**Background**

A research group teaches household tasks to robots. A teacher wearing a headset sees and acts through the machine, which then repeats the task alone. The group needs a wheeled two-arm household robot for ordinary kitchens, so that its first units can go into volunteers' homes.

**Goals**

- Work with a level hand from 600 to 1,800 mm above the floor, up to 300 mm beyond the front of the base.
- Lift and place 1.5 kg in each hand, 800 mm from the shoulder.
- Hold bottles up to 80 mm across, and open refrigerators by their handles.
- Drive at 1 m/s, and shift sideways along a worktop without turning.
- Run 2.3 hours at a mean load of 700 W, with all computing on board.
- Give the teacher a stereo colour view, depth over the workspace, and the forces at each hand.

**Constraints**

- Six robots a year.
- At most 110 kg.
- It must pass a doorway 700 mm wide and 1,950 mm high.
- On a 5 degree ramp it must not tip with both hands loaded, and must stay put without power. On the level, one person must be able to push it away unpowered.
- If power fails, the body that carries the arms must not drop. A bystander must be able to stop the robot by hand or from across the room, and free a trapped person even with flat batteries.
- Half a litre spilt on the base must not reach the electrics.
- It runs on the group's BB-2590 packs: 28.8 V, 294 Wh, 112 x 62 x 127 mm, 1.4 kg each.
- The maker is a general machine shop. It can't lay up fibre laminate, and no hard moulds will be made.

**Design reasoning**

**Moving sideways at a worktop**

Two driven wheels with castors would have to turn the whole robot before it could shift sideways, and swing its hands off the task. I choose four wheels that each steer and drive, 314 by 300 mm apart.

With 3 kg in its hands the robot weighs about 103 kg. A 5 degree ramp asks 103 x 9.81 x sin 5° = 88 N, or 1.7 N m at each 75 mm wheel radius. The 150 W gear motors give 7.5 N m, and 150 rpm is 1.18 m/s. Their brakes hold 0.1 N m x 26 / 0.075 m = 35 N each, 139 N together: enough for the ramp, and little enough to push against.

Steering on the spot scrubs the tyre. With 253 N on a wheel, friction of 0.8 and all of it at the edge of the 18 mm flat, that is 1.8 N m. The 40 W steering motor, through 20 and 64 teeth, gives at least 6 N m. A slip ring on each steering axis lets the wheel turn endlessly without twisting its lead.

**Why the body folds**

An arm with 638 mm from shoulder to wrist and 302 mm of hand reaches 940 mm. On a fixed shoulder 1,200 mm high above the middle of the base, the top and bottom shelves leave √(638² - 600²) = 217 mm to the wrist. With the hand that is 519 mm, only 269 mm past the front.

Set 31 mm further forward it would just do, with the elbow straight and nothing to spare. A lifting column on the deck, with the 575 mm of travel that folding gives, has a closed length of about 520 mm. It needs two moving stages, and can't lean to balance the arms.

I fold the body instead: yaw, ankle, knee, hip and waist, with 395 and 360 mm between the three pitch axes. With the shin level and the knee at 150 degrees, the shoulders are 1,166 mm high; upright they are at 1,741 mm. The links sit side by side, 65 mm off their joint planes, so that they can fold past each other.

The price is balance. The torso stands 180 mm ahead of the middle. Upright, with both loaded arms forward, the robot would tip at about 1 degree by estimate. The controller must lean the torso back as the arms go out. A separate monitor of the joint angles must trip the safety relay before the robot can tip or overload its ankle; its limits have to be worked out for the ramp and for sudden braking, and may cost reach.

**One cartridge for five joints**

The knee sets the size. With the thigh level, about 27 kg of upper body and load at 0.36 m is 95 N m. Arms stretched forward add about 65 and the thigh 12, so some 170 N m by estimated masses. A size 32 strain wave set is rated at 96 N m with a peak of 261, so this is a passing pose. For work at 600 mm the thigh still leans 60 degrees, and the knee bears (95 + 12) x sin 60° = 93 N m before the arms reach out. With them it is above its rating, and the reducer's life there has to be worked out. Laying shin and thigh both level forwards would ask more than the peak at the ankle; the controller bars it.

The motor's 1.25 N m times 160 is 200 N m before losses, and 1,270 rpm gives 48 degrees a second. The brake holds 2 x 160 = 320 N m, above the reducer's peak. A tilting moment of 261 N m puts 2 x 261 / 0.075 = 7 kN on the crossed roller bearing, which bears 24.3 kN.

Yaw and waist carry little torque, but take the same cartridge: one design, built thirty times a year. Each housing's bearing seat is turned in one chucking with the bore that must run true to it. The housing that carries the output bearing is 7075, the motor housing 6061.

The links are A356 sand castings, 117 mm outside with 5 mm walls. At the sockets, where 3.4 mm is left, 261 N m makes about 9 MPa, with the screw holes taken off. The elbows, open under their resin caps, are weaker in torsion: their stress, and fatigue at the holes, must be calculated before release. Only webs, pilots, barrels and sockets are milled. Turned sleeves are bonded between the links and secured by radial screws.

**Arms from bought actuators**

Fourteen bought strain wave actuators, each with its own drive, torque sensor and slip ring, make two seven-joint arms. At full stretch 1.5 kg asks 13.8 N m at the shoulder's bend. The five actuators beyond it add 9.3, and shells and hand about 8. That is 31 N m against a peak of 30.5 and a rating of 12, so the full load can't quite be held at full stretch. At 800 mm it is 29 N m at most. Both actuators at each shoulder must be a size larger, their peak worked out with the lift's acceleration; that costs weight, and the chest and the shoulder shells must grow round them. At the wrist's bend the load asks 1.5 x 9.81 x 0.302 = 4.4 N m and the hand about 1.7 more, well above the rated 3.6 and under the peak of 7; what the lift's acceleration and a brake in the hand's joint add has to be worked out.

The shells must be light and hollow, with sockets at right angles. Milling can't reach the inside, so they are investment castings with walls of 1.4 or 1.5 mm and bored sockets.

**A hand that holds and hooks**

One servo winds two tendons on a spool, with a lever of 3.5 mm. At 1.5 N m each tendon pulls 214 N; on a 7 mm lever at the knuckle that presses about 34 N at 42 mm and 16 N at the hook's end, after the return springs. Even at the hooks' ends two rubber pads, at a friction of 0.8, hold 26 N against 14.7 N of load. The fingers open to 91 mm at their second joints and 145 mm at the tips. Printed hooks at the tips catch door handles. A six-axis sensor behind the hand reads its forces.

**Eyes for a teacher**

Two fisheye cameras stand 70 mm apart on one milled frame, which fixes their spacing. Four depth cameras in crossed pairs stand above. A head of about 1.5 kg at 0.1 m asks 1.5 N m of the tilt actuator's 3.6; pan uses the same one.

**Six packs, two cable routes and a tray**

2.3 hours at 700 W is 1,610 Wh. Five packs hold 1,470 Wh, six hold 1,764. They hang low, under a 12 mm plate. The wheels' drives, converters and computer stand on two 3 mm bulkheads above it.

The torso's supply and signal leads run through 13 mm tubes in the joints. The 15 mm harness for arms and head can't, so it hangs outside, from the chest to the base's rear rim.

The deck is a thermoformed tray with a 6 mm collar round the torso: about 0.2 m² x 6 mm, a litre. Rims round the hatches below it keep off what passes.

**Stopping**

A stop button on the flank and a radio receiver act on one safety relay. The drives ramp down, then two contactors open and the nine brakes of torso and wheels fall in. A separate battery, a selector and a held button lift one torso brake at a time. The body could then drop on the person, so the same current closes two relays on that joint's board, which short its motor's windings. At 7 A the motor gives 1.25 N m, or 0.18 N m per ampere; 1,270 rpm then takes 23.8 of the 28.8 V, and the rest puts the winding at about 0.7 ohm. The knee's 170 N m drive 6 A through it, and the joint sinks at about 9 degrees a second by estimate, until the button is let go. The ankle may bear up to the peak of 261 N m: that is 9 A, and about 13 degrees a second. No controller balances the robot meanwhile, and a body that sinks forwards for long can tip it onto the person. So the button may be held only briefly at a time; how far each joint may sink has to be worked out. The stop button is pressed first, as a live drive would trip on the short. The relays have to be tried at each service: if both fail, the body drops until the button is let go. The sinking speed and the force to raise the body are to be tested. With the thigh level that force is up to 170 / 0.36 = 470 N at the hip, before friction and the shorted motor's drag, while one hand holds the button: a lifting aid must be devised. The arms have no brakes, and sink. They could come down on a child: all their joints need brakes, which the release must lift too and the shoulders must carry.

**Shapes for small numbers**

Plates are laser-cut, the base's side covers are laser-cut ABS bent hot, and double-curved covers are printed in resin. None needs a hard mould, nor do the castings if their patterns are printed, nor the deck if it is formed over wood. Motors, reducers, bearings, drives, cameras and tyres are bought.

**Building and mending**

Cartridges, wheel modules and arms are built on the bench. The lower plate takes posts, wheels, batteries, bulkheads and upper plate; then follow torso, chest, arms, harness and covers. A gripper comes off with two thumb screws and a plug. Packs charge on board; changing a worn one means taking the covers off.

**Check against the brief**

- Level hand, 600 to 1,800 mm: the geometry allows it, with about 450 mm past the base at 600 mm; whether the monitor's limits leave the 300 mm is to be worked out.
- 1.5 kg at 800 mm: 29 N m against a peak of 30.5 by calculation, too thin a margin: not met until the shoulder actuators are larger; then to be tested, and for short holds only. Stretched that far, even the empty arm asks more than the shoulder's rated 12 N m. Close to the body, a level hand holds about 0.65 kg for good.
- 80 mm bottles: they fit, but the fingers then still lean about 30 degrees outwards; the grip is to be tested. Refrigerator doors: to be tested.
- 1 m/s and sideways travel: met, 1.18 m/s.
- 2.3 hours: 2.5 hours before losses, which may take 154 Wh, or 9%; what converters and worn packs take is to be worked out, then to be tested.
- On-board computing: met. Stereo, depth and hand forces: fitted; the view is to be tested.
- 110 kg: met as modelled, 100 kg; the larger shoulder actuators and the arms' brakes must stay within the other 10.
- Doorway: met, about 580 mm wide over the harness and the tucked arms, and about 1,470 mm high with the shin level and the knee at 150 degrees. Upright it is 2,040 mm and won't pass.
- Ramp: holding is met, 139 N against 88 N, and one person pushes against the same 139 N plus the gears' friction, which is to be tested. Tipping is about 8 degrees by estimate, only while the controller leans the torso: not met until the monitor guards it, with limits that count the heavier arms; then to be tested.
- Power failure: met, the torso's brakes hold it; the arms sink. At 1 m/s the wheels' brakes then slow the robot by at least 139 / 103 = 1.35 m/s², and it tips at about 9.81 x tan 8° = 1.38: the monitor's limits must leave more.
- Stopping: provided for; to be tested. Freeing a person: not met until there is a lifting aid; the brake release is provided for, with the lifted joint slowed to about 9 degrees a second at the knee and up to 13 at the ankle, by estimate; how far it may sink before the robot tips is to be worked out, and the whole to be tested.
- Spill: met by volume on the level, about a litre; the seals are to be tested. Front downhill on a 5 degree ramp, half a litre stands over 13 mm deep and passes the 6 mm collar, which must be higher.
- BB-2590 packs: met, six of them.
- Six a year, no laminate, no hard moulds: met, with such patterns and form.

**What still holds up release**

The five changes asked for above, to balance, shoulders, arm brakes, lifting aid and deck collar, aren't yet in the model that follows. All five hold up its release, and so does the elbows' calculation.

design.py (build123d, millimetres) builds the pieces and their assembly, and ends with product, the parts list, where each made piece names the folder of its shop programs. Part 1 of 5:

FILE: design.py
"""Wheeled two-arm household robot: four steered wheels, a five-joint folding torso, two seven-joint arms, a pan-tilt head."""

import functools
import math
from bisect import bisect
from itertools import accumulate

from build123d import *


# ---------------------------------------------------------------- skeleton (the robot looks along its own +x, left is +y)
TORSO_X, TORSO_Y, ANKLE_Z = 180, -65, 682
LINK_OFFSET = 65  # a torso link's axis from its joint's plane
SHIN, THIGH, TRUNK = 395, 360, 160  # ankle to knee, knee to hip, hip to the chest's underside
WAIST_Y = 65  # the waist axis stands left of the chest's middle
SHOULDER_X, SHOULDER_Y, SHOULDER_Z = 8, 226, 144
SHOULDER_LINK, UPPER_ARM, FOREARM, WRIST_LINK = 122, 205, 207, 104
NECK_X, TILT_Z, NECK_LINK = 12, 276, 104
WHEEL_X, WHEEL_Y = 157, 150  # as far to the ends as the modules can swing inside the skirt
CORNERS = {"front left": (1, 1), "front right": (1, -1), "rear left": (-1, 1), "rear right": (-1, -1)}

# Each joint's angle as drawn, from an upright torso, arms stretched out sideways, a level head and wheels straight ahead
POSE = {
    "torso yaw": 4, "ankle": -63, "knee": 101, "hip": -32, "waist": 3, "pan": -18, "tilt": 49,
    "left arm": (8, 82, 83, -66, 172, 33, -3), "right arm": (170, -75, -139, 133, 104, 89, 152),
    "front left": 35, "front right": 35, "rear left": 35, "rear right": 35, "finger": -13,
}
# Travel from the same straight pose; None turns endlessly
LIMITS = {
    "torso yaw": (-170, 170), "ankle": (-100, 100), "knee": (-160, 160), "hip": (-120, 120), "waist": (-100, 100),
    "pan": (-120, 120), "tilt": (-30, 75), "arm": (None, (-133, 133), None, (-150, 150), None, (-115, 115), None),
    "steer": None, "finger": (-13, 36), "fingertip": (-55, 0),
}

# ---------------------------------------------------------------- fasteners
PITCH = {2: 0.4, 2.5: 0.45, 3: 0.5, 4: 0.7, 5: 0.8, 6: 1}
CLEARANCE = {2: 2.4, 2.5: 2.9, 3: 3.4, 4: 4.5, 5: 5.5, 6: 6.6}
CAP_HEAD = {2: 3.8, 2.5: 4.5, 3: 5.5, 4: 7, 5: 8.5, 6: 10}  # ISO 4762
SUNK_HEAD = {3: 6.72, 4: 8.96, 5: 11.2}  # ISO 10642
BUTTON_HEAD = {3: (5.7, 1.65), 4: (7.6, 2.2)}  # ISO 7380
HEX_KEY = {2: 1.5, 2.5: 2, 3: 2.5, 4: 3, 5: 4, 6: 5}
TAPPING_D, TAPPING_PILOT = 2.9, 2.3
SEAM = 0.5  # half the gap at a joint or between covers
SINK = 0.2  # a countersunk head on a round face lies this deep
EDGE_BREAK = 0.4  # on cut edges that a hand meets; they are drawn sharp
PILOT_PLAY = 0.1  # between a pilot and its bore
SHAFT_PRESS, BORE_PRESS = 0.012, 0.02  # interference of a bearing on a ground k5 shaft and in an N7 bore
GLUE_GAP = 0.06  # on the diameter of a bonded seat
TUBE_PLAY = 0.03  # between a ground tube and the bearing that it slides through and is bonded in
GEAR_PLAY = 0.01  # between a strain wave set and the pilots that centre it, H6/h5

# ---------------------------------------------------------------- torso actuator; z runs from the joint's plane to the rear
ACT_D, ACT_PCD, ACT_SCREWS = 110, 100, 8
WEB = 8  # the wall that an actuator or its output is bolted to
ACT_Z = SEAM + WEB
NOSE_D, SEAL = 86, (70, 80, 5)
ROLLER, ROLLER_Z = (60, 90, 13), 10  # crossed roller bearing
ROLLER_TOP = ROLLER_Z + ROLLER[2]
HOUSING_TOP = 20
NIP = 0.05  # housing and hub stand back this far, faced to suit each bearing, so that the screws clamp its rings
OUT_PILOT, OUT_PCD, DOWEL_D = 30, 48, 5
FLEX_Z, FLEX_BOSS, FLEX_PCD, FLEX_D, FLEX_BORE = 26, 4, 40, 81.3, 30  # flat strain wave set, size 32
SPLINE_Z, SPLINE_W, SPLINE_PILOT, SPLINE_STEP = 39, 9, 88, 1.5
MOTOR_Z = SPLINE_Z + SPLINE_W
MOTOR_FLANGE, MOTOR_D, MOTOR_TOP, MOTOR_PCD = 6, 84, 91, 77
STATOR_D, STATOR_BORE, STATOR_Z, STATOR_STACK, WINDING = 70, 51, 64, 18, 5  # frameless motor 70 x 18
ROTOR_BORE, AIR_GAP = 40, 0.6
ROTOR_BEARING, FRONT_BEARING_Z, REAR_BEARING_Z = (30, 42, 7), 51.5, 87
WAVE_BORE, SHAFT_BORE, SHAFT_END, TUBE_END = 25, 18, 110, 114
TUBE_BEARING, TUBE_BEARING_Z, CABLE_TUBE_WALL = (15, 24, 5), 105, 1  # 6802
BRAKE_Z, BRAKE_L, BRAKE_KEY_Z = 96, 14, 101
RING_Z, RING_TOP, MOTOR_RING_D, OUTPUT_RING_D, READER_T = 110.3, 111.6, 56, 26, 1  # encoder: two nonius rings with 1.3 mm poles
CARRIER_D, JOINT_BOARD_Z, JOINT_BOARD_D, JOINT_BOARD_BORE, BOARD_T = 88, 117, 88, 21, 1.6
DRIVE_MODULE, DRIVE_MODULE_X = (30, 35, 11.5), -26
WINDING_RELAY, WINDING_RELAY_AT = (14, 13, 10), ((-15, -26), (14.5, -18.5))  # between the joint board's sockets
KEY, KEY_DEPTH, KEY_RISE = (3, 8), 1.8, 1.4  # DIN 6885
RATIO = 160

# ---------------------------------------------------------------- torso links; z is the joint's axis, x the link's
BARREL_D, BARREL_BORE, TUBE_D, TUBE_BORE = 120, 112, 117, 107
SOCKET_D, SPIGOT_D, SPIGOT_L, SLEEVE_BORE = 110.2, 110.1, 18, 100
SLEEVE_SCREWS, SLEEVE_SCREW_AT = 6, 9
WEB_SEAT_D, WEB_STOCK, WEB_FILLET = 111, 2, 2.5  # the seat is milled this deep into the cast floor
BARREL_CORE, BARREL_SEAM = 108, 48  # a barrel that takes an actuator is cored smaller and bored out, and has a seam line at this height
BLEND_D, BLEND_RISE, BLEND_L = 80, 4.5, 50  # from the barrel's rim into the tube
CAP_TOP, CAP_FLAT_R, CAP_WALL, CAP_DISH = 134, 50, 2.5, (80, 0.5)
RIM_WALL = 5
# reach of the tube, tail of the cap, tail of its flat, tail of the opening, the cap's edge as three (x, z), its screws (x, y)
LONG_ELBOW = (205, 172, 98, 98, ((-60, 110), (50, 96), (172, 126)), (114, 33))
SHORT_ELBOW = (150, 125, 68, 68, ((-60, 110), (35, 97), (125, 126.5)), (83, 33))
SHIN_BAND, THIGH_BAND = SHIN - LONG_ELBOW[0] - SHORT_ELBOW[0], THIGH - LONG_ELBOW[0] - SHORT_ELBOW[0]
WAIST_CUP = 88
WAIST_Z = SHORT_ELBOW[0] + THIGH_BAND + WAIST_CUP - TRUNK  # the waist's joint plane above the chest's underside
YAW_FLANGE = 6
YAW_Z = ANKLE_Z - LONG_ELBOW[0] - YAW_FLANGE

# ---------------------------------------------------------------- arms; a link's z is its bending axis, x runs to its rolling joint
# actuator: diameter, full length each side, boss diameter, length of the case, length of the output; then the shell's collar, the band's width and the screws on each side
LARGE, SMALL = (74.5, 14, 54, 30, 26, 82, 20, 6), (58, 12, 40, 24, 21, 62.6, 18, 4)
ARM_SCREW_AT, SOCKET_PLAY, BAND_WALL, BAND_GRIP = 5, 0.3, 1.3, 0.5
CAST_WALL = {LARGE: 1.5, SMALL: 1.4}  # by the actuator in a link's dome
SHELL_WALL, COLLAR_SPIGOT, COLLAR_GLUE = 2.5, 1, 0.15  # of the neck link
# rows: x, half width, underside, top, fullness above and below, height of the widest line
SHOULDER_ROWS = ((-42.5, 42.5, 8, 48, (2.3, 3), 15), (6, 42, 8, 48, (2.3, 3), 15), (28, 35, 10, 47, (2.3, 3), 19), (46, 28, 13, 45, (2.3, 2.6), 26), (62, 26, 11, 44, (2.2, 2.2), 27),
                 (76, 27, -4, 43, (2.1, 2), 22), (86, 32, -24, 42.5, (2, 2), 13), (97, 39, -38, 42.5, (2, 2), 4), (111.5, 42.5, -42.5, 42.5, (2, 2), 0))
UPPER_ARM_ROWS = ((-42.5, 42.5, 8, 48, (2.3, 3), 15), (6, 42, 8, 48, (2.3, 3), 15), (34, 39, 11, 46, (2.3, 3), 20), (60, 37, 14, 44, (2.3, 2.6), 27), (90, 37, 12, 43, (2.3, 2.3), 27),
                  (115, 38, 0, 42.5, (2.2, 2), 22), (140, 39.5, -22, 42.5, (2.1, 2), 12), (168, 41.5, -38, 42.5, (2, 2), 3), (194.5, 42.5, -42.5, 42.5, (2, 2), 0))
FOREARM_ROWS = ((-42.5, 42.5, 8, 48, (2.3, 3), 15), (6, 42, 8, 48, (2.3, 3), 15), (34, 37, 11, 46, (2.3, 3), 20), (60, 32, 14, 43, (2.3, 2.6), 27), (90, 30, 10, 40, (2.3, 2.3), 25),
                (120, 30, -3, 37, (2.2, 2), 18), (150, 31, -20, 34, (2.1, 2), 8), (175, 32, -30, 32.5, (2, 2), 2), (197.5, 32, -32, 32, (2, 2), 0))
WRIST_ROWS = ((-32.5, 32.5, 7, 39, (2.3, 3), 13), (5, 32, 7, 39, (2.3, 3), 13), (22, 29, 8.5, 38, (2.3, 3), 16), (38, 26, 9, 36, (2.3, 2.4), 20), (52, 27, -6, 34, (2.2, 2), 15),
              (65, 29.5, -22, 33, (2, 2), 7), (80, 31.5, -30, 32, (2, 2), 1), (94.5, 32, -32, 32, (2, 2), 0))
NECK_ROWS = ((-32.5, 32.5, 7, 39, (2.3, 3), 13), (5, 32, 7, 39, (2.3, 3), 13), (22, 27, 8.5, 37, (2.3, 3), 16), (38, 21, 9, 33, (2.3, 2.4), 19), (52, 20, -2, 29, (2.2, 2), 14),
             (66, 23, -17, 27, (2, 2), 6), (80, 28.5, -28, 29.5, (2, 2), 1), (89, 31.8, -31.8, 31.8, (2, 2), 0), (94.5, 32, -32, 32, (2, 2), 0))

# ---------------------------------------------------------------- wrist and gripper; z runs on from the last joint, the servo stands at +x
WRIST_RING_D, WRIST_RING_L, WRIST_TUBE_D, WRIST_BORE, WRIST_END, WRIST_WALL = 64, 9, 60.4, 54, 68, 3.5
WRIST_WAIST, WRIST_HOLE = (56, 19, 58), 24  # diameter, from, to; the way for the sensor's and the servo's plugs
SLEEVE_D, SLEEVE_SCREW_Z, SLEEVE_ROW = 63, (15, 62), 4
SENSOR_D, SENSOR_L, SENSOR_PCD, SENSOR_BORE = 45, 16, 36, 9  # six-axis force and torque sensor
WRIST_BOARD_Z, WRIST_BOARD_SPAN = WRIST_END - WRIST_WALL - 15, 40
WASHER_M3 = (3.2, 7, 0.5)  # ISO 7089; under the screws of the wrist board and of the bulkheads' units, whose tips then end short of what lies behind
PALM_Z, PALM_END, PALM_W, PALM_T, PLATE_T = 93, 147, 76, 22, 2.5
TONGUE_GAP = 16  # lightens the tongue between its two threads
TOOL_TONGUE, LOCK_Y, LOCK_Z, TOOL_RECESS, LEAD_SLOT = (10, 16), 14, 103.5, 26, (5, 5.5)  # thickness and length of the tongue that carries the gripper
KNUCKLE_Y, KNUCKLE_Z, KNUCKLE_R, AXLE_D = 27, 156, 7.5, 5
PALM_SCREW_Y, PALM_SCREW_Z, STAY_Y, STAY_Z = 30, 100, 9, 159
SERVO, SERVO_Z, SERVO_TOP, SERVO_EAR_Y = (41, 61, 40), 125, 44, 18
HORN_D, HORN_PCD, HORN_FACE, SPOOL_Y, SPOOL_R = 28, 22, -3.5, 17.5, 3
SPOOL_GAP = 12  # in the palm's wall between spool and tongue
SPOOL_BUSH, BUSH_COLLAR, BUSH_PRESS = (8, 10, 4), (13, 1), 0.03
TENDON_D, TENDON_X, TENDON_ARM = 1, -6.3, 7  # the tendon, its plane, and its lever at the knuckle
GRIP_RATIO, GRIP_OPEN = TENDON_ARM / (SPOOL_R + TENDON_D / 2), 93  # the spool's turn to a finger's, and its turn to an open hand
PULLEY_W, GUIDE_D, GUIDE_Y, KEEPER_Z, ANCHOR_Z = 2, 3, 1.5, 31, 12  # steel pins towards the finger's back, before and behind the tip's joint
FINGER_T, FINGER_L, TONGUE_T, TIP_L, HOOK_END, HOOK_H, HOOK_W, HOOK_HEEL = 21, 42, 11, 16, 46, 39.5, 12, 13
LAP_W, LAP_L, POCKET_L = 15, 13, 22  # the fingertip's lap, and the pocket for it in the hook's back
PAD_T, PAD_W, FINGER_PAD, HOOK_PAD = 1.5, 18, (11, 33), (17, 44)  # rubber on the gripping faces: from, to
SPRING_WIRE, SPRING_COIL, SPRING_W, SPRING_LEG, SPRING_LEG_X = 0.9, 8, 6, 13, 2.4

# ---------------------------------------------------------------- chest; its origin is the middle of its underside
CHEST_FRONT, CHEST_BACK, CHEST_W, CHEST_H, CHEST_BELT, CHEST_R, CHEST_HOLLOW = 66, -62, 266, 192, 82, 34, 8
COVER_WALL = 2.5
FLOOR_Z, FLOOR_T = WAIST_Z + SEAM, 12
FLOOR_TOP = FLOOR_Z + FLOOR_T
MOUNT_Y, MOUNT_T, MOUNT_FOOT, MOUNT_SCREW_X, MOUNT_RADIALS = SHOULDER_Y - SHOULDER_LINK, 30, 8, 46, 3
CHEST_SCREW_X, TUB_BOSSES = 18, ((36, -116), (-30, -116), (48, -8), (-52, 27))
LEDGES = ((78, 94), (14, 26))  # to either side, where the rear and the front cover lie on the floor, clear of the tub's screws
POD_D, POD_CHIN, POD_AT, POD_LEAN, POD_DEEP, HARNESS_AT = 124, 64, (-83, 0, 146), 28, 62, 35
SPEAKER_D, SPEAKER_T, SPEAKER_PCD = 108, 18, 80
CONTROLLER, CONTROLLER_X, CONTROLLER_Y, CONTROLLER_SOCKETS = (80, 28, 66), -14, (-63, -34), (-34, -26, -10, -18)
HUB, HUB_X, HUB_Y, HUB_ROWS = (24, 26, 80), 43, 51, (10, 22, 34, 46, 58, 70)
ANCHOR_BLOCK, SADDLE_AT, SADDLE_SPAN, SADDLE_T = ((-59, -40), 42, 26), 17, 30, 1.5  # the harness's bracket and clamp
NECK_WAIST = (50, 15, 62)  # diameter, from, to
HARNESS_D, PANEL_HOLE, SOCKET_L = 15, 22.3, 9

# ---------------------------------------------------------------- head; its origin is on the tilt axis
HEAD_BACK, HEAD_FRONT, HEAD_W, HEAD_Z, HEAD_TOP, HEAD_R, HEAD_STEP = -54, 78, 140, 47, 102, 20, (-14, 4)
HEAD_FLOOR_T = 4
NAPE = (12, 72, 12)  # the notch in the head's rear edge: deep, wide, high
BASELINE, LENS_D, LENS_Z, CAMERA = 70, 43, 74, (42, 29, 29)
FRAME_X, FRAME_SCREW_X, FRAME_SCREW_Y = 40, 44, 10  # the cameras' faces, and the screws that hold their frame
FRAME_SPAN, FRAME_W, PILLAR_W, PILLAR_BORE, CAMERA_FOOT = (26, 48), 100, 30, 18, (8, 10)
BRACKET_T, BRACKET_SCREW_X, HEAD_BOSSES = 27, 22, ((-38, 54), (-38, -54))
DEPTH_CAMERA, DEPTH_SCREWS, DEPTH_LEAD = (20, 99, 23), 45, 3
DEPTH_AT, DEPTH_ROWS, DEPTH_YAW, DEPTH_PITCH = (46, 54), (124, 149), 22.5, 19
IMU, IMU_X, IMU_Y = (36, 24, 11), -20, -33

# ---------------------------------------------------------------- base
BASE_L, BASE_W, BASE_R, SKIRT_Z, RIM_Z, SKIN = 500, 520, 60, 85, 503, 5
SEAM_X = 48  # where the front and rear covers meet
WINDOW_X, WINDOW_Z, WINDOW_R, FRONT_WINDOW_TOP, REAR_WINDOW_TOP = 54, 142, 55, 364, 443
FRONT_SLOT, REAR_SLOT = (120, 70), (16, 42)
PLATE_GAP = 2
LOWER_Z, LOWER_T, UPPER_T = 208, 12, 8
LOWER_TOP = LOWER_Z + LOWER_T
UPPER_TOP = YAW_Z - ACT_Z
UPPER_Z = UPPER_TOP - UPPER_T
POST, POST_X, POST_Y = 20, 80, 220
BED_POSTS = ((-67, 30), (-67, -30), (49, 58), (49, -58))  # about the torso's axis
BULKHEAD_T, BULKHEAD_SCREW_AT, WAY_Z = 3, 60, 255
BLOCK, BLOCK_HOLE = (40, 18, 10), 12
DECK_SPACER, DECK_T, DECK_LEAN, DECK_SCREWS = 20, 3, 35, ((-180, 190), (-180, -190), (180, 190), (180, -190))
BATTERY, BATTERIES, BATTERY_PITCH, TRAY_Z, TRAY_T, TRAY_LIP, TRAY_L = (112, 62, 127), 6, 62.2, 76, 2, 22, 420
HANGERS, HANGER_D = ((25, 195), (-25, 195), (25, -195), (-25, -195)), 16
FAN, FAN_T, FAN_PITCH, GUARD_WIRE, FANS = 80, 25, 71.5, 1.6, ((-184, 45), (-184, -45))
WHEEL_DRIVE, WHEEL_DRIVE_AT = (46, 72, 28), ((180, 320), (125, 320), (-125, 320), (-180, 320))
CONVERTER, CONVERTER_AT, SWITCH, SWITCH_AT = (62, 110, 26), ((68, 350), (0, 350)), (60, 100, 24), (-68, 350)
POWER_BOARD, POWER_BOARD_Z, BOARD_SPACER = (190, 110), 345, 7
COMPUTER, COMPUTER_Z = 170, 365
COMPUTER_SCREWS = ((-74.84, -78.65), (-51.98, 78.83), (80.1, -78.65), (80.1, 78.83))  # mini-ITX
CHARGER_AT, SHUNT_AT = (-48, 350), (-150, 350)  # on the front bulkhead's front face
FUSE_BLOCK_AT, SAFETY_AT = (160, 350), (-160, 350)  # on the rear bulkhead's rear face
CONTACTOR, CONTACTOR_EARS, CONTACTOR_STUDS, CONTACTOR_AT = (40, 50), 50, 20, ((-32, 429), (32, 429))  # over the power board
CARD_STAYS, CARD_TAB_Z, STAY_D = ((-93, -77), (96, -77)), 110, 10  # beside the computer's board: under the graphics card's bracket and tail
ISOLATOR_W, ISOLATOR_POLE, ISOLATOR_EARS, ISOLATOR_HANDLE, ISOLATOR_AT = 44, 11, 52, 36, (195, 35)  # on the lower plate, its handle just behind the front skirt's edge
HATCHES, HATCH_R, COAMING = ((0, 100, 410), (-150, 80, 240)), 20, (6, 10)  # over the power bay and the computer: x, length, width; their rims' width and height
DECK_COLLAR = (12, 6)  # round the torso: wide, high
STERN_X, STERN_NOTCH = -160, (23, 20)  # how far the base's harness bracket stands behind the chest's, and the upper plate's notch for the harness
HARNESS_BIGHT = ((-150, -260, 555), (-185, -305, 460), (-330, -165, 425), (-335, -120, 410), (-335, -10, 485))
RECEIVER, RECEIVER_AT, RELEASE_PACK_AT = (46, 72, 16), (-122, -175), (-185, -180)  # radio stop and brake release battery, under the upper plate
WELL_AT, WELL_SIZE, WELL_DEEP, WELL_WALL = (125, 365), (110, 130, 12), 15, 3  # sunk in the right flank: to the rear, up
WELL_HOLES = ((0, 38), (-28, -4), (-28, -42), (14, -4), (14, -42))  # stop button, main switch, charging socket, brake selector, brake release button

# ---------------------------------------------------------------- wheel module; its origin is on the floor, the wheel's axle runs along y
WHEEL_D, TYRE_W, RIM_D = 150, 36, 124
AXLE_Z = WHEEL_D / 2
WHEEL_BEARING, WHEEL_BEARING_Y = (50, 65, 7), (-14, 7)
GEARHEAD_D, GEARHEAD_Y, GEARHEAD_PILOT, GEARHEAD_PCD, WHEEL_SHAFT = 42, -30, 22, 35, 12
HUB_PCD, CARRIER_PCD, CARRIER_FLANGE = 90, 61, (70, 19)
LEG_Y, LEG_T, LEG_W, LEG_SCREWS = 24, 12, 72, (-25, -13, 13, 25)
BOX_END, BOX_WALL, BOX_SCREW = 77, 3, 30
GEAR_Z, GEAR_W, MODULE, GEAR_TEETH, PINION_TEETH, BACKLASH = 170, 10, 1.5, 64, 20, 0.08
GEAR_SPAN = MODULE * (GEAR_TEETH + PINION_TEETH) / 2
STEER_BLOCK_Z, STEER_BLOCK_W, STEER_SCREWS = 182, 84, ((-33, 33), (-33, -33), (33, 33), (33, -33))
STEER_BEARING, STEER_BEARING_Z, SPINDLE_BORE, SPINDLE_TOP = (25, 52, 20.6), 185.5, 14, 216  # double row 3205
STEER_MOTOR_D, STEER_MOTOR_Z, STEER_PILOT, STEER_PCD, STEER_SHAFT = 32, 188, 16, 26, 10
READER_X, READER_SPAN = -29, 20
WHEEL_LEAD, GROMMET_D, GROMMET_L, BOX_LEAD_Y, BOX_SLOT = 6.5, 14, 5, 64, 7.5
SLIP_RING, SLIP_SPIGOT, SLIP_STAY_X, SLIP_STAY_L = (32, 46), 12, 34, 15  # body, the rotor's spigot in the spindle, and the stay that keeps the body from turning


# ================================================================ features that many pieces share
UP, DOWN = (Align.CENTER, Align.CENTER, Align.MIN), (Align.CENTER, Align.CENTER, Align.MAX)
FLIP = Rot(180, 0, 0)


def half_section(*corners):
    """The face to revolve about Z, from corners (diameter, z) or (diameter, z, chamfer)."""
    plain, points = [Vector(c[0] / 2, 0, c[1]) for c in corners], []
    for k, corner in enumerate(corners):
        sides = (plain[k - 1], plain[(k + 1) % len(plain)])
        points += [plain[k] + (p - plain[k]).normalized() * corner[2] for p in sides] if len(corner) > 2 else [plain[k]]
    return Face(Wire.make_polygon(points))


def disc(d, low, high, x=0, y=0, mode=Mode.ADD):
    with Locations((x, y, low)):
        Cylinder(d / 2, high - low, align=UP, mode=mode)


def block(x, y, z, mode=Mode.ADD):
    """A box between pairs of coordinates."""
    with Locations((min(x), min(y), min(z))):
        Box(abs(x[1] - x[0]), abs(y[1] - y[0]), abs(z[1] - z[0]), align=Align.MIN, mode=mode)


def facing(at, way):
    """A place on a face, with its z out of the material."""
    return Plane(origin=at, z_dir=way).location


def spots(points, z, way=1):
    return [facing((x, y, z), (0, 0, way)) for x, y in points]


def polar(d, count, start=0):
    return [(d / 2 * math.cos(a := math.radians(start + k * 360 / count)), d / 2 * math.sin(a)) for k in range(count)]


def bolt_circle(d, count, z, way=1, start=0):
    return spots(polar(d, count, start), z, way)


def radial(d, count, z, start=0):
    return [facing((x, y, z), (x, y, 0)) for x, y in polar(d, count, start)]


def within(frame, places):
    return [frame * p for p in places]


def drill(d, depth, places):
    with Locations(*places):
        Cylinder(d / 2, depth, align=DOWN, mode=Mode.SUBTRACT)


def tap(m, depth, places):
    """Blind threads, drilled three pitches deeper."""
    drill(m, depth, places)
    drill(m - PITCH[m], depth + 3 * PITCH[m], places)


def countersink(m, depth, places):
    head, hole = SUNK_HEAD[m], CLEARANCE[m]
    with Locations(*places):
        add(Solid.revolve(half_section((0, 1), (head + 2, 1), (hole, (hole - head) / 2), (hole, -depth), (0, -depth)), 360, Axis.Z), mode=Mode.SUBTRACT)


def threads(m, depth, places):
    """The tapped holes of a bought unit, for the product's list."""
    return [{"male": False, "d": m, "pitch": PITCH[m], "from": xyz(p), "to": xyz(p * Pos(0, 0, -depth))} for p in places]


def xyz(place):
    return [round(v, 3) + 0.0 for v in place.position]


def section(x, half, low, high, fullness, mid):
    """The outline across X at x: widest at height mid; fullness 2 is an ellipse, 3 a full oval."""
    edges = []
    for rise, power in zip((high - mid, low - mid), fullness):
        turns = [k * math.pi / 400 for k in range(401)]
        fine = [Vector(x, half * math.copysign(abs(math.cos(t)) ** (2 / power), math.cos(t)), mid + rise * (math.sin(t) ** (2 / power) if 0 < k < 400 else 0)) for k, t in enumerate(turns)]
        run = [0, *accumulate((b - a).length for a, b in zip(fine, fine[1:]))]
        marks = [(bisect(run, s := run[-1] * k / 12) - 1, s) for k in range(1, 12)]
        points = [fine[0], *(fine[i] + (fine[i + 1] - fine[i]) * ((s - run[i]) / (run[i + 1] - run[i])) for i, s in marks), fine[-1]]
        ways = [Vector(0, 0, way * rise).normalized() * (run[-1] / 12) for way in (1, -1)]
        edges.append(Edge.make_spline(points, ways, parameters=list(range(13)), scale=False))
    return Wire(edges)


def evenly(rows, count=30):
    """Rows at even steps, on curves that pass through the given ones and never overshoot them."""
    flat = [(*r[:4], *r[4], r[5]) for r in rows]
    steps = [math.hypot(b[0] - a[0], max(abs(v - u) for u, v in zip(a[1:4], b[1:4]))) for a, b in zip(flat, flat[1:])]
    rates = [[(v - u) / h for u, v in zip(a, b)] for a, b, h in zip(flat, flat[1:], steps)]
    slopes = [rates[0], *([2 * p * q / (p + q) if p * q > 0 else 0 for p, q in zip(a, b)] for a, b in zip(rates, rates[1:])), rates[-1]]
    out = []
    for i in range(count):
        s, k = i * sum(steps) / (count - 1), 0
        while k < len(steps) - 1 and s > steps[k]:
            s, k = s - steps[k], k + 1
        t, h = s / steps[k], steps[k]
        r = [(1 + 2 * t) * (1 - t) ** 2 * a + t * (1 - t) ** 2 * h * p + t * t * (3 - 2 * t) * b + t * t * (t - 1) * h * q for a, b, p, q in zip(flat[k], flat[k + 1], slopes[k], slopes[k + 1])]
        out.append((*r[:4], (r[4], r[5]), r[6]))
    return out


def spoon(rows, wall=0.0):
    """A smooth body along X that starts in a dome about the Z axis; with wall, the room inside it."""
    if wall:
        slope = lambda k, i: (rows[min(k + 1, len(rows) - 1)][i] - rows[max(k - 1, 0)][i]) / (rows[min(k + 1, len(rows) - 1)][0] - rows[max(k - 1, 0)][0])
        rows = [(r[0] + wall * (k == 0), *(r[i] + way * wall * math.hypot(1, slope(k, i)) for i, way in ((1, -1), (2, 1), (3, -1))), *r[4:]) for k, r in enumerate(rows)]
    x, half, low, high, fullness, mid = rows[0]
    dome = [(x * math.sqrt(1 - f * f), half * f, mid + (low - mid) * f, mid + (high - mid) * f, fullness, mid) for f in (0.12, 0.2, 0.3, 0.4, 0.5, 0.6, 0.7, 0.8, 0.87, 0.93, 0.97, 0.99, 1)]
    return Solid.make_loft([section(*r) for r in evenly([*dome, *rows[1:]])])


# ================================================================ standard parts
def make_cap_screw(m, length):
    with BuildPart() as screw:
        revolve(half_section((0, m), (CAP_HEAD[m], m, m / 10), (CAP_HEAD[m], 0), (m, 0), (m, -length, m / 10), (0, -length)), Axis.Z)
        with BuildSketch(Plane.XY.offset(m)):
            RegularPolygon(HEX_KEY[m] / 2, 6, major_radius=False)
        extrude(amount=-0.55 * m, mode=Mode.SUBTRACT)
    return screw.part


def make_sunk_screw(m, length):
    with BuildPart() as screw:
        revolve(half_section((0, 0), (SUNK_HEAD[m], 0), (m, (m - SUNK_HEAD[m]) / 2), (m, -length, m / 10), (0, -length)), Axis.Z)
        with BuildSketch():
            RegularPolygon(HEX_KEY[m - 1 if m > 3 else 2.5] / 2, 6, major_radius=False)
        extrude(amount=-0.44 * m, mode=Mode.SUBTRACT)
    return screw.part


def make_button_screw(m, length):
    head, high = BUTTON_HEAD[m]
    with BuildPart() as screw:
        revolve(half_section((0, high), (0.5 * head, high), (0.85 * head, 0.55 * high), (head, 0.15 * high), (head, 0), (m, 0), (m, -length, m / 10), (0, -length)), Axis.Z)
        with BuildSketch(Plane.XY.offset(high)):
            RegularPolygon(HEX_KEY[m - 1 if m > 3 else 2.5] / 2, 6, major_radius=False)
        extrude(amount=-0.6 * high, mode=Mode.SUBTRACT)
    return screw.part


def make_tapping_screw(d, length):
    with BuildPart() as screw:
        revolve(half_section((0, 2.4), (5.5, 2.4, 1), (5.5, 0), (d, 0), (d, 2.3 - length), (0.6, -length), (0, -length)), Axis.Z)
        block((-1.4, 1.4), (-0.35, 0.35), (1.2, 2.4), Mode.SUBTRACT)
        block((-0.35, 0.35), (-1.4, 1.4), (1.2, 2.4), Mode.SUBTRACT)
    return screw.part


def make_nut():
    """ISO 4032 M3"""
    with BuildPart() as nut:
        with BuildSketch():
            RegularPolygon(2.75, 6, major_radius=False)
        extrude(amount=2.4)
        revolve(half_section((3, 0), (6.4, 0, 0.4), (6.4, 2.4, 0.4), (3, 2.4)), Axis.Z, mode=Mode.INTERSECT)
    return nut.part


def make_ring(bore, outer, width, edge=0.0):
    """Spacers, washers and plain rings."""
    with BuildPart() as ring:
        revolve(half_section(*[(d, z, edge) if edge else (d, z) for d, z in ((bore, 0), (outer, 0), (outer, width), (bore, width))]), Axis.Z)
    return ring.part


def make_inner_ring(size):
    bore, outer, width = size
    return make_ring(bore, bore + 0.32 * (outer - bore), width, 0.3)


def make_outer_ring(size):
    """With its rolling bodies and shields, which reach to the inner ring."""
    bore, outer, width = size
    race, land = bore + 0.32 * (outer - bore) + 0.1, bore + 0.68 * (outer - bore)
    with BuildPart() as ring:
        revolve(half_section((land, 0), (outer, 0, 0.3), (outer, width, 0.3), (land, width), (land, width - 0.5), (race, width - 0.5), (race, 0.5), (land, 0.5)), Axis.Z)
    return ring.part


def make_circlip(groove, rim, thick):
    """For a DIN 471 groove, or a DIN 472 one if rim is the smaller diameter. Lugs aren't drawn"""
    with BuildPart() as clip:
        revolve(half_section((groove, 0), (rim, 0), (rim, thick), (groove, thick)), Axis.Z)
        block((-2, 2), (0, -max(groove, rim)), (0, thick), Mode.SUBTRACT)
    return clip.part


def make_pin(d, length):
    with BuildPart() as pin:
        revolve(half_section((0, 0), (d, 0, d / 10), (d, length, d / 10), (0, length)), Axis.Z)
    return pin.part


def make_key(side, length):
    """DIN 6885 A: it lies along z and rises along x from its seat."""
    with BuildPart() as key:
        with BuildSketch(Plane.YZ):
            SlotOverall(length, side, rotation=90)
        extrude(amount=side)
    return key.part


def key_seat(size, at):
    with Locations(at):
        add(make_key(*size), mode=Mode.SUBTRACT)


# ================================================================ torso actuator
HALF_STEP = 180 / ACT_SCREWS
ROLLER_SHOULDER = 69


def actuator_seat():
    """Pilot bore and screw holes in the wall that carries an actuator, which lies between z = SEAM and ACT_Z."""
    bore = NOSE_D + PILOT_PLAY
    revolve(half_section((0, SEAM), (bore + 1, SEAM), (bore, SEAM + 0.5), (bore, ACT_Z + 1), (0, ACT_Z + 1)), Axis.Z, mode=Mode.SUBTRACT)
    countersink(5, WEB + 1, bolt_circle(ACT_PCD, ACT_SCREWS, SEAM, -1, HALF_STEP))


def output_seat(face=SEAM, wall=WEB):
    """Pilot bore, screw holes and dowel hole in the wall that an actuator's output turns."""
    bore = OUT_PILOT + PILOT_PLAY
    revolve(half_section((0, face), (bore + 1, face), (bore, face + 0.5), (bore, face + wall + 1), (0, face + wall + 1)), Axis.Z, mode=Mode.SUBTRACT)
    drill(CLEARANCE[6], wall + 1, bolt_circle(OUT_PCD, ACT_SCREWS, face, -1, HALF_STEP))
    drill(DOWEL_D + 0.03, wall + 1, bolt_circle(OUT_PCD, 1, face, -1))


def make_bearing_housing():
    with BuildPart() as housing:
        revolve(half_section((SEAL[1], 2, 0.4), (NOSE_D, 2, 0.5), (NOSE_D, ACT_Z), (ACT_D, ACT_Z, 1), (ACT_D, HOUSING_TOP - NIP, 0.4), (ROLLER[1], HOUSING_TOP - NIP, 0.5), (ROLLER[1], ROLLER_Z), (SEAL[1], ROLLER_Z)), Axis.Z)
        drill(5, HOUSING_TOP - ACT_Z, bolt_circle(ACT_PCD, 2 * ACT_SCREWS, HOUSING_TOP))
    return housing.part


def make_output_hub():
    """The roller bearing's seat, the flexspline's pilot and the cable tube's bore are turned in one chucking."""
    bore, top, pilot, nose = TUBE_BEARING[0] + 0.1, ROLLER_TOP - NIP, FLEX_BORE - GEAR_PLAY, FLEX_Z + FLEX_BOSS
    with BuildPart() as hub:
        revolve(half_section((bore, -4.5, 1), (OUT_PILOT, -4.5, 0.5), (OUT_PILOT, -SEAM), (SEAL[0], -SEAM, 0.6), (SEAL[0], ROLLER_Z, 0.6), (ROLLER[0], ROLLER_Z), (ROLLER[0], top, 0.5),
                             (pilot, top), (pilot, nose, 0.5), (bore, nose, 0.5)), Axis.Z)
        tap(6, 10, bolt_circle(OUT_PCD, ACT_SCREWS, -SEAM, -1, HALF_STEP))
        tap(6, 10.5, bolt_circle(FLEX_PCD, ACT_SCREWS, top))
        for d, depth in ((DOWEL_D - BORE_PRESS, 6), (DOWEL_D - 0.2, 6.8)):  # reamed, and drilled on beyond
            drill(d, depth, bolt_circle(OUT_PCD, 1, -SEAM, -1))
    return hub.part


def make_hub_clamp():
    """Lies round the hub's pilot, under the flexspline, and clamps the roller bearing's inner ring."""
    with BuildPart() as clamp:
        with Locations((0, 0, ROLLER_TOP)):
            add(make_ring(FLEX_BORE + PILOT_PLAY, ROLLER_SHOULDER, FLEX_Z - ROLLER_TOP, 0.4))
        drill(CLEARANCE[6], FLEX_Z - ROLLER_TOP, bolt_circle(FLEX_PCD, ACT_SCREWS, FLEX_Z))
    return clamp.part


def make_spline_carrier():
    """Clamps the roller bearing's outer ring and centres the circular spline."""
    bore, pilot, step = FLEX_D + 2.7, SPLINE_PILOT + GEAR_PLAY, SPLINE_Z - SPLINE_STEP - 0.5
    with BuildPart() as carrier:
        revolve(half_section((ROLLER[1], HOUSING_TOP, 0.4), (ACT_D, HOUSING_TOP, 0.4), (ACT_D, SPLINE_Z, 0.4), (pilot, SPLINE_Z, 0.4), (pilot, step), (bore, step), (bore, ROLLER_TOP), (ROLLER[1], ROLLER_TOP)), Axis.Z)
        drill(CLEARANCE[5], SPLINE_Z - HOUSING_TOP, bolt_circle(ACT_PCD, ACT_SCREWS, SPLINE_Z))
    return carrier.part


def make_circular_spline():
    """The set is ordered with these hole patterns. Its teeth and the ellipse of its cam aren't drawn"""
    low, high = SPLINE_Z - SPLINE_STEP, MOTOR_Z + SPLINE_STEP
    with BuildPart() as spline:
        revolve(half_section((FLEX_D + 0.2, low), (SPLINE_PILOT, low, 0.3), (SPLINE_PILOT, SPLINE_Z), (ACT_D, SPLINE_Z, 0.4), (ACT_D, MOTOR_Z, 0.4), (SPLINE_PILOT, MOTOR_Z), (SPLINE_PILOT, high, 0.3), (FLEX_D + 0.2, high)), Axis.Z)
        drill(CLEARANCE[5], SPLINE_W, bolt_circle(ACT_PCD, ACT_SCREWS, MOTOR_Z))
    return spline.part


def make_flexspline():
    boss = FLEX_Z + FLEX_BOSS
    with BuildPart() as cup:
        revolve(half_section((FLEX_BORE, FLEX_Z, 0.4), (52, FLEX_Z), (52, FLEX_Z + 1), (FLEX_D, FLEX_Z + 1, 1), (FLEX_D, MOTOR_Z), (FLEX_D - 2, MOTOR_Z), (FLEX_D - 2, FLEX_Z + 2, 0.5), (52, FLEX_Z + 2), (52, boss), (FLEX_BORE, boss)), Axis.Z)
        drill(CLEARANCE[6], FLEX_BOSS, bolt_circle(FLEX_PCD, ACT_SCREWS, boss))
    return cup.part


def make_wave_generator():
    with BuildPart() as cam:
        revolve(half_section((WAVE_BORE, SPLINE_Z, 0.4), (36, SPLINE_Z), (36, SPLINE_Z + 3), (58, SPLINE_Z + 3), (58, SPLINE_Z), (FLEX_D - 2.2, SPLINE_Z, 0.4), (FLEX_D - 2.2, MOTOR_Z, 0.4), (WAVE_BORE, MOTOR_Z, 0.4)), Axis.Z)
        block((0, WAVE_BORE / 2 + KEY_RISE), (-KEY[0] / 2, KEY[0] / 2), (SPLINE_Z, MOTOR_Z), Mode.SUBTRACT)
    return cam.part


LEAD_Z = STATOR_Z + STATOR_STACK + 3
MOTOR_LEAD_AT, HALL_LEAD_AT, ENCODER_LEAD_AT, BRAKE_LEAD_AT, LEAD_R = 90, 70, 110, -70, 48  # where round the axis the leads rise to the board


def make_motor_housing():
    pilot, flange, recess, floor = SPLINE_PILOT + GEAR_PLAY, MOTOR_Z + MOTOR_FLANGE, MOTOR_Z + SPLINE_STEP + 0.3, STATOR_Z - WINDING - 1
    lip, seat, shoulder, bore = ROTOR_BEARING[1] - 3.5, ROTOR_BEARING[1] - BORE_PRESS, STATOR_D - 3, STATOR_D + GLUE_GAP
    with BuildPart() as housing:
        revolve(half_section((lip, recess), (pilot, recess), (pilot, MOTOR_Z, 0.4), (ACT_D, MOTOR_Z, 0.4), (ACT_D, flange, 0.5), (MOTOR_D, flange), (MOTOR_D, MOTOR_TOP, 0.4), (bore, MOTOR_TOP, 0.5),
                             (bore, STATOR_Z), (shoulder, STATOR_Z), (shoulder, floor), (seat, floor, 0.5), (seat, FRONT_BEARING_Z), (lip, FRONT_BEARING_Z)), Axis.Z)
        drill(CLEARANCE[5], MOTOR_FLANGE, bolt_circle(ACT_PCD, ACT_SCREWS, flange))
        tap(3, 10, bolt_circle(MOTOR_PCD, 4, MOTOR_TOP, start=HALF_STEP))
        for d, angle in ((8, MOTOR_LEAD_AT), (4, HALL_LEAD_AT)):
            drill(d, 9, radial(MOTOR_D, 1, LEAD_Z, angle))  # for leads that never move; the edges, rounded by hand, are drawn sharp
    return housing.part


def make_stator():
    top = STATOR_Z + STATOR_STACK
    with BuildPart() as stator:
        revolve(half_section((STATOR_BORE, STATOR_Z), (STATOR_D, STATOR_Z), (STATOR_D, top), (STATOR_BORE, top)), Axis.Z)
        with Locations((0, 0, STATOR_Z + STATOR_STACK / 2)):
            with PolarLocations(29.6, 18):
                Box(5.8, 8, STATOR_STACK + 2 * WINDING)  # coils
    return stator.part


def make_rotor():
    outer = STATOR_BORE - 2 * AIR_GAP
    with BuildPart() as rotor:
        revolve(half_section((ROTOR_BORE, STATOR_Z - 2, 0.3), (outer, STATOR_Z - 2), (outer, STATOR_Z + STATOR_STACK + 2), (ROTOR_BORE, STATOR_Z + STATOR_STACK + 2)), Axis.Z)
        with Locations((0, 0, STATOR_Z + STATOR_STACK / 2)):
            with PolarLocations(outer / 2, 20):
                Box(4, 0.5, STATOR_STACK + 4, mode=Mode.SUBTRACT)  # between the magnets
    return rotor.part


WAVE_KEY = Pos(WAVE_BORE / 2 - KEY_DEPTH, 0, SPLINE_Z + SPLINE_W / 2)
BRAKE_KEY = Pos(ROTOR_BEARING[0] / 2 - KEY_DEPTH, 0, BRAKE_KEY_Z)
CLIP_25 = (23.9, 29.9, 1.2)
JOURNAL, GUIDE_SEAT, CABLE_TUBE_D = ROTOR_BEARING[0] + SHAFT_PRESS, TUBE_BEARING[1] - SHAFT_PRESS, TUBE_BEARING[0] - TUBE_PLAY


def make_rotor_shaft():
    front, seat, magnets = SPLINE_Z - 3, FRONT_BEARING_Z + ROTOR_BEARING[2], (STATOR_Z - 2, STATOR_Z + STATOR_STACK + 2)
    shoulder = ROTOR_BEARING[0] + 3.5
    with BuildPart() as shaft:
        revolve(half_section((SHAFT_BORE, front, 0.3), (WAVE_BORE, front, 0.4), (WAVE_BORE, SPLINE_Z - 1.3), (CLIP_25[0], SPLINE_Z - 1.3), (CLIP_25[0], SPLINE_Z), (WAVE_BORE, SPLINE_Z), (WAVE_BORE, MOTOR_Z),
                             (JOURNAL, MOTOR_Z, 0.5), (JOURNAL, seat), (shoulder, seat), (shoulder, magnets[0] - 2), (ROTOR_BORE + 3, magnets[0] - 2), (ROTOR_BORE + 3, magnets[0]),
                             (ROTOR_BORE - 0.04, magnets[0]), (ROTOR_BORE - 0.04, magnets[1], 0.5), (shoulder, magnets[1]), (shoulder, REAR_BEARING_Z), (JOURNAL, REAR_BEARING_Z),
                             (JOURNAL, SHAFT_END, 0.5), (GUIDE_SEAT, SHAFT_END, 0.4), (GUIDE_SEAT, TUBE_BEARING_Z), (SHAFT_BORE + 3, TUBE_BEARING_Z), (SHAFT_BORE + 3, TUBE_BEARING_Z - 1), (SHAFT_BORE, TUBE_BEARING_Z - 1)), Axis.Z)
        key_seat(KEY, WAVE_KEY)
        key_seat(KEY, BRAKE_KEY)
    return shaft.part


def make_brake_seat():
    lip, floor, spigot = ROTOR_BEARING[1] - 3.5, REAR_BEARING_Z + ROTOR_BEARING[2] + 0.5, MOTOR_TOP - 3
    with BuildPart() as seat:
        revolve(half_section((ROTOR_BEARING[1] + 0.02, spigot, 0.4), (STATOR_D, spigot, 0.5), (STATOR_D, MOTOR_TOP), (MOTOR_D, MOTOR_TOP, 0.3), (MOTOR_D, BRAKE_Z, 0.3), (lip, BRAKE_Z), (lip, floor), (ROTOR_BEARING[1] + 0.02, floor)), Axis.Z)
        drill(CLEARANCE[3], BRAKE_Z - MOTOR_TOP, bolt_circle(MOTOR_PCD, 4, BRAKE_Z, start=HALF_STEP))
    return seat.part


def make_brake_body():
    """Pressure plate, sprung armature and coil."""
    top = BRAKE_Z + BRAKE_L
    with BuildPart() as body:
        revolve(half_section((40, BRAKE_Z), (MOTOR_D, BRAKE_Z), (MOTOR_D, top, 0.5), (40, top), (40, BRAKE_Z + 4.6), (68, BRAKE_Z + 4.6), (68, BRAKE_Z + 1.9), (40, BRAKE_Z + 1.9)), Axis.Z)
        drill(CLEARANCE[3], BRAKE_L, bolt_circle(MOTOR_PCD, 4, top, start=HALF_STEP))
    return body.part


def make_brake_disc():
    bore, low, high = ROTOR_BEARING[0] + 0.04, BRAKE_KEY_Z - KEY[1] / 2, BRAKE_KEY_Z + KEY[1] / 2
    with BuildPart() as rotor:
        revolve(half_section((bore, low, 0.3), (38, low), (38, BRAKE_Z + 2), (66, BRAKE_Z + 2), (66, BRAKE_Z + 4.5), (38, BRAKE_Z + 4.5), (38, high), (bore, high)), Axis.Z)
        block((0, bore / 2 + KEY_RISE), (-KEY[0] / 2, KEY[0] / 2), (low, high), Mode.SUBTRACT)
    return rotor.part


JOINT_SPACER, BOARD_SCREW_ANGLE = 3, 45
CARRIER_TOP = JOINT_BOARD_Z - JOINT_SPACER - READER_T


def make_board_carrier():
    low = BRAKE_Z + BRAKE_L
    with BuildPart() as carrier:
        with BuildSketch(Plane.XY.offset(low)):
            Circle(CARRIER_D / 2)
            Circle(MOTOR_PCD - CARRIER_D / 2, mode=Mode.SUBTRACT)
        extrude(amount=CARRIER_TOP - low)
        countersink(3, CARRIER_TOP - low, bolt_circle(MOTOR_PCD, 4, CARRIER_TOP, start=HALF_STEP))
        drill(3, CARRIER_TOP - low, bolt_circle(MOTOR_PCD, 4, CARRIER_TOP, start=BOARD_SCREW_ANGLE))
    return carrier.part


def make_cable_tube():
    with BuildPart() as tube:
        disc(CABLE_TUBE_D, 0, TUBE_END)
        disc(TUBE_BEARING[0] - 2 * CABLE_TUBE_WALL, 0, TUBE_END, mode=Mode.SUBTRACT)
    return tube.part

def make_motor_ring():
    """Its hub is bonded on the rotor shaft, and its lip lies on the shaft's end."""
    bore, lip, hub = JOURNAL + GLUE_GAP, OUTPUT_RING_D + 1, BRAKE_KEY_Z + KEY[1] / 2 + 0.5
    with BuildPart() as ring:
        revolve(half_section((bore, hub, 0.3), (33, hub), (33, RING_Z), (MOTOR_RING_D, RING_Z), (MOTOR_RING_D, RING_TOP), (lip, RING_TOP), (lip, SHAFT_END), (bore, SHAFT_END)), Axis.Z)
    return ring.part


def make_output_ring():
    """Its hub is bonded on the cable tube, and stands on the tube bearing's inner ring."""
    bore, hub = CABLE_TUBE_D + GLUE_GAP, TUBE_BEARING[0] + 2.5
    with BuildPart() as ring:
        revolve(half_section((bore, SHAFT_END, 0.2), (hub, SHAFT_END), (hub, RING_Z), (OUTPUT_RING_D, RING_Z), (OUTPUT_RING_D, RING_TOP), (hub, RING_TOP), (hub, TUBE_END), (bore, TUBE_END)), Axis.Z)
    return ring.part


def make_encoder_reader():
    """With a chip 0.4 over each ring's tracks."""
    with BuildPart() as reader:
        with BuildSketch(Plane.XY.offset(CARRIER_TOP)):
            Circle(MOTOR_D / 2)
            Circle(TUBE_BEARING[0] / 2 + 2, mode=Mode.SUBTRACT)
            with PolarLocations(MOTOR_PCD / 2, 4, BOARD_SCREW_ANGLE):
                Circle(1.6, mode=Mode.SUBTRACT)
        extrude(amount=READER_T)
        for rim, wide in ((MOTOR_RING_D / 2, 5), (-OUTPUT_RING_D / 2, -3)):
            block((rim - wide, rim), (-2.5, 2.5), (RING_TOP + 0.4, CARRIER_TOP))
    return reader.part


def make_joint_board():
    with BuildPart() as board:
        with BuildSketch():
            Circle(JOINT_BOARD_D / 2)
            Circle(JOINT_BOARD_BORE / 2, mode=Mode.SUBTRACT)
            with PolarLocations(MOTOR_PCD / 2, 4, BOARD_SCREW_ANGLE):
                Circle(1.6, mode=Mode.SUBTRACT)
        extrude(amount=BOARD_T)
    return board.part


def make_drive_module():
    with BuildPart() as module:
        Box(*DRIVE_MODULE, align=UP)
        with Locations((0, 0, DRIVE_MODULE[2])):
            with GridLocations(0, 4, 1, 7):
                Box(DRIVE_MODULE[0], 2, 2, align=DOWN, mode=Mode.SUBTRACT)  # cooling ribs
    return module.part


def make_winding_relay():
    """Two of them short the motor's three windings while its brake is lifted by hand."""
    with BuildPart() as relay:
        Box(*WINDING_RELAY, align=UP)
        chamfer(relay.faces().sort_by(Axis.Z)[-1].edges(), 0.5)
    return relay.part


# ================================================================ torso links
ALONG_LINK = Plane(origin=(0, 0, LINK_OFFSET), x_dir=(0, 0, 1), z_dir=(1, 0, 0))
CAP_SCREW_SEAT = 3  # of cap under a screw's head
BORE_STEP = MOTOR_Z + MOTOR_FLANGE  # a bored barrel is wider above the actuator's body


def teardrop(r, tail, z):
    """Half a circle towards -x and half an ellipse towards +x."""
    return Wire([Edge.make_circle(r, Plane.XY.offset(z), 90, 270), Edge.make_ellipse(tail, r, Plane.XY.offset(z), -90, 90)])


def edge_height(kind, x):
    """The height of the arc along which a cap meets its elbow."""
    arc = Edge.make_three_point_arc(*[(u, 0, v) for u, v in kind[4]])
    return arc.arc_center.Z - math.sqrt(arc.radius**2 - (x - arc.arc_center.X) ** 2)


def over_edge(kind, lift=0.0):
    """All that lies above that arc, raised by lift."""
    ends = (-BARREL_D, kind[0] + 5)
    arc = [Vector(x, -BARREL_D, edge_height(kind, x) + lift) for x in (ends[0], 0, ends[1])]
    top = [arc[2], Vector(ends[1], -BARREL_D, 2 * CAP_TOP), Vector(ends[0], -BARREL_D, 2 * CAP_TOP), arc[0]]
    return Solid.extrude(Face(Wire([Edge.make_three_point_arc(*arc), *(Edge.make_line(a, b) for a, b in zip(top, top[1:]))])), (0, 2 * BARREL_D, 0))


def cap_screws(kind, lift=0.0):
    x, y = kind[5]
    return spots(((x, y), (x, -y)), edge_height(kind, x) + lift)


def nose_screw(kind, lift=0.0):
    """At a cap's round end, in the middle of the barrel's wall."""
    x = -(BARREL_D + BARREL_BORE) / 4
    return spots([(x, 0)], edge_height(kind, x) + lift)


def elbow_outside(kind, housing):
    """Barrel and tube, and the teardrop and the blend that join them, before the cap's seat is cut."""
    with BuildPart() as body:
        disc(BARREL_D, SEAM, LINK_OFFSET - 6)
        if housing:
            revolve(half_section((BARREL_D - 1, BARREL_SEAM), (BARREL_D + 1, BARREL_SEAM - 2), (BARREL_D + 1, BARREL_SEAM + 2)), Axis.Z, mode=Mode.SUBTRACT)
        extrude(Face(teardrop(BARREL_D / 2, kind[1], LINK_OFFSET - 6)), CAP_TOP - LINK_OFFSET + 6, dir=(0, 0, 1))
        with Locations(ALONG_LINK.location * Rot(0, 0, 180)):
            Cylinder(TUBE_D / 2, kind[0], align=UP)
        with Locations(Pos(BARREL_D / 2 + BLEND_L, 0, LINK_OFFSET - TUBE_D / 2) * Rot(0, -90 - math.degrees(math.atan2(BLEND_RISE, BLEND_L)), 0) * Pos(BLEND_D / 2, 0, -5)):
            Cylinder(BLEND_D / 2, BLEND_L + 16, align=UP)
    return body.part


def elbow_room(kind, housing):
    bore = BARREL_CORE if housing else BARREL_BORE
    with BuildPart() as room:
        with Locations(ALONG_LINK.location * Rot(0, 0, 180)):
            Cylinder(TUBE_BORE / 2, kind[0] + 10, align=UP)
        add(over_edge(kind, -RIM_WALL), mode=Mode.SUBTRACT)
        with BuildPart() as barrel:
            disc(bore, ACT_Z + WEB_STOCK, LINK_OFFSET + 6)
            fillet(barrel.faces().sort_by(Axis.Z)[0].edges(), WEB_FILLET)
        extrude(Face(teardrop(bore / 2, kind[3], LINK_OFFSET + 6)), CAP_TOP, dir=(0, 0, 1))
    return room.part


def sleeve_screws(z):
    return radial(TUBE_D - 2 * SINK, SLEEVE_SCREWS, z)


def elbow(kind, seat):
    reach, housing = kind[0], seat is actuator_seat
    with BuildPart() as link:
        add(elbow_outside(kind, housing))
        add(over_edge(kind), mode=Mode.SUBTRACT)
        add(elbow_room(kind, housing), mode=Mode.SUBTRACT)
        disc(WEB_SEAT_D, ACT_Z, BORE_STEP if housing else ACT_Z + WEB_STOCK + WEB_FILLET, mode=Mode.SUBTRACT)
        if housing:
            disc(BARREL_BORE, BORE_STEP, CAP_TOP, mode=Mode.SUBTRACT)
        seat()
        socket = half_section((0, reach), (SOCKET_D + 1, reach), (SOCKET_D, reach - 0.5), (SOCKET_D, reach - SPIGOT_L - 1), (0, reach - SPIGOT_L - 1))
        add(ALONG_LINK.location * Solid.revolve(socket, 360, Axis.Z), mode=Mode.SUBTRACT)
        countersink(4, 5, within(ALONG_LINK.location, sleeve_screws(reach - SLEEVE_SCREW_AT)))
        drill(3, 18, cap_screws(kind, 2))
        tap(2, 7.5, nose_screw(kind, 1))
    return link.part


def make_pedestal():
    return elbow(LONG_ELBOW, actuator_seat)


def make_long_elbow():
    return elbow(LONG_ELBOW, output_seat)


def make_short_elbow():
    return elbow(SHORT_ELBOW, actuator_seat)


def make_trunk():
    return elbow(SHORT_ELBOW, output_seat)


def cap_outline(r, tail, height):
    points = [(c * (tail if c > 0 else r), s * r) for c, s in polar(2, 48, 180)]
    return Wire([Edge.make_spline([Vector(x, y, height(x)) for x, y in points], periodic=True, parameters=list(range(49)))])


def cap_body(kind, wall=0.0):
    r, tail, flat, top = BARREL_D / 2 - wall, kind[1] - 6 * wall, kind[2] - wall, CAP_TOP - wall
    edge = lambda x: edge_height(kind, x) + 2.5 - 0.6 * wall
    levels = [(r, tail, lambda x: LINK_OFFSET), (r, tail, edge), (CAP_FLAT_R + 4 - wall, flat + 12, lambda x: top - 2 - (top - edge(x)) / 8), (CAP_FLAT_R - wall, flat, lambda x: top)]
    return Solid.make_loft([cap_outline(*level) for level in levels], ruled=True)


def cap(kind):
    with BuildPart() as cover:
        add(cap_body(kind))
        add(over_edge(kind), mode=Mode.INTERSECT)
        with BuildPart(mode=Mode.SUBTRACT):
            add(cap_body(kind, CAP_WALL))
            drill(9.2, 80, cap_screws(kind, 40))  # leaves the bosses
            drill(7.5, 80, nose_screw(kind, 40))
        for m, places in ((3, cap_screws), (2, nose_screw)):
            drill(CLEARANCE[m], 10, places(kind, 5))
            drill(CAP_HEAD[m] + 0.9, 30, places(kind, CAP_SCREW_SEAT + 30))
        d, deep = CAP_DISH
        revolve(half_section((0, CAP_TOP - deep), (d - 2 * deep, CAP_TOP - deep), (d + 2, CAP_TOP + 1), (0, CAP_TOP + 1)), Axis.Z, mode=Mode.SUBTRACT)
    return cover.part


def make_long_cap():
    return cap(LONG_ELBOW)


def make_short_cap():
    return cap(SHORT_ELBOW)


def sleeve(band):
    """Joins two tubes; z = 0 is the first one's end."""
    with BuildPart() as ring:
        revolve(half_section((SLEEVE_BORE, -SPIGOT_L, 0.5), (SPIGOT_D, -SPIGOT_L, 0.8), (SPIGOT_D, 0), (TUBE_D, 0, 0.6), (TUBE_D, band, 0.6), (SPIGOT_D, band), (SPIGOT_D, band + SPIGOT_L, 0.8), (SLEEVE_BORE, band + SPIGOT_L, 0.5)), Axis.Z)
        drill(4, 12, sleeve_screws(-SLEEVE_SCREW_AT) + sleeve_screws(band + SLEEVE_SCREW_AT))
    return ring.part


def make_shin_sleeve():
    return sleeve(SHIN_BAND)


def make_link_sleeve():
    return sleeve(THIGH_BAND)


def make_yaw_spigot():
    """On the first actuator's output, in the pedestal's foot"""
    top = YAW_FLANGE + SPIGOT_L
    with BuildPart() as spigot:
        revolve(half_section((0, SEAM), (TUBE_D, SEAM, 0.5), (TUBE_D, YAW_FLANGE, 0.5), (SPIGOT_D, YAW_FLANGE), (SPIGOT_D, top, 0.8), (SLEEVE_BORE, top, 0.5), (SLEEVE_BORE, ACT_Z), (0, ACT_Z)), Axis.Z)
        output_seat()
        drill(4, 12, sleeve_screws(YAW_FLANGE + SLEEVE_SCREW_AT))
    return spigot.part


def make_waist_cup():
    """Carries the last actuator on the trunk, inside the chest"""
    with BuildPart() as cup:
        revolve(half_section((0, SEAM), (TUBE_D, SEAM, 0.5), (TUBE_D, WAIST_CUP, 0.5), (SOCKET_D, WAIST_CUP, 0.5), (SOCKET_D, ACT_Z), (0, ACT_Z)), Axis.Z)
        actuator_seat()
        countersink(4, 5, sleeve_screws(WAIST_CUP - SLEEVE_SCREW_AT))
    return cup.part


# ================================================================ arms and neck
ROLL_END = Plane(origin=(0, 0, 0), x_dir=(0, 0, 1), z_dir=(-1, 0, 0)).location  # z into the link from its rolling joint


def arm_screws(size, d):
    return radial(d, size[7], ARM_SCREW_AT, 180 / size[7])
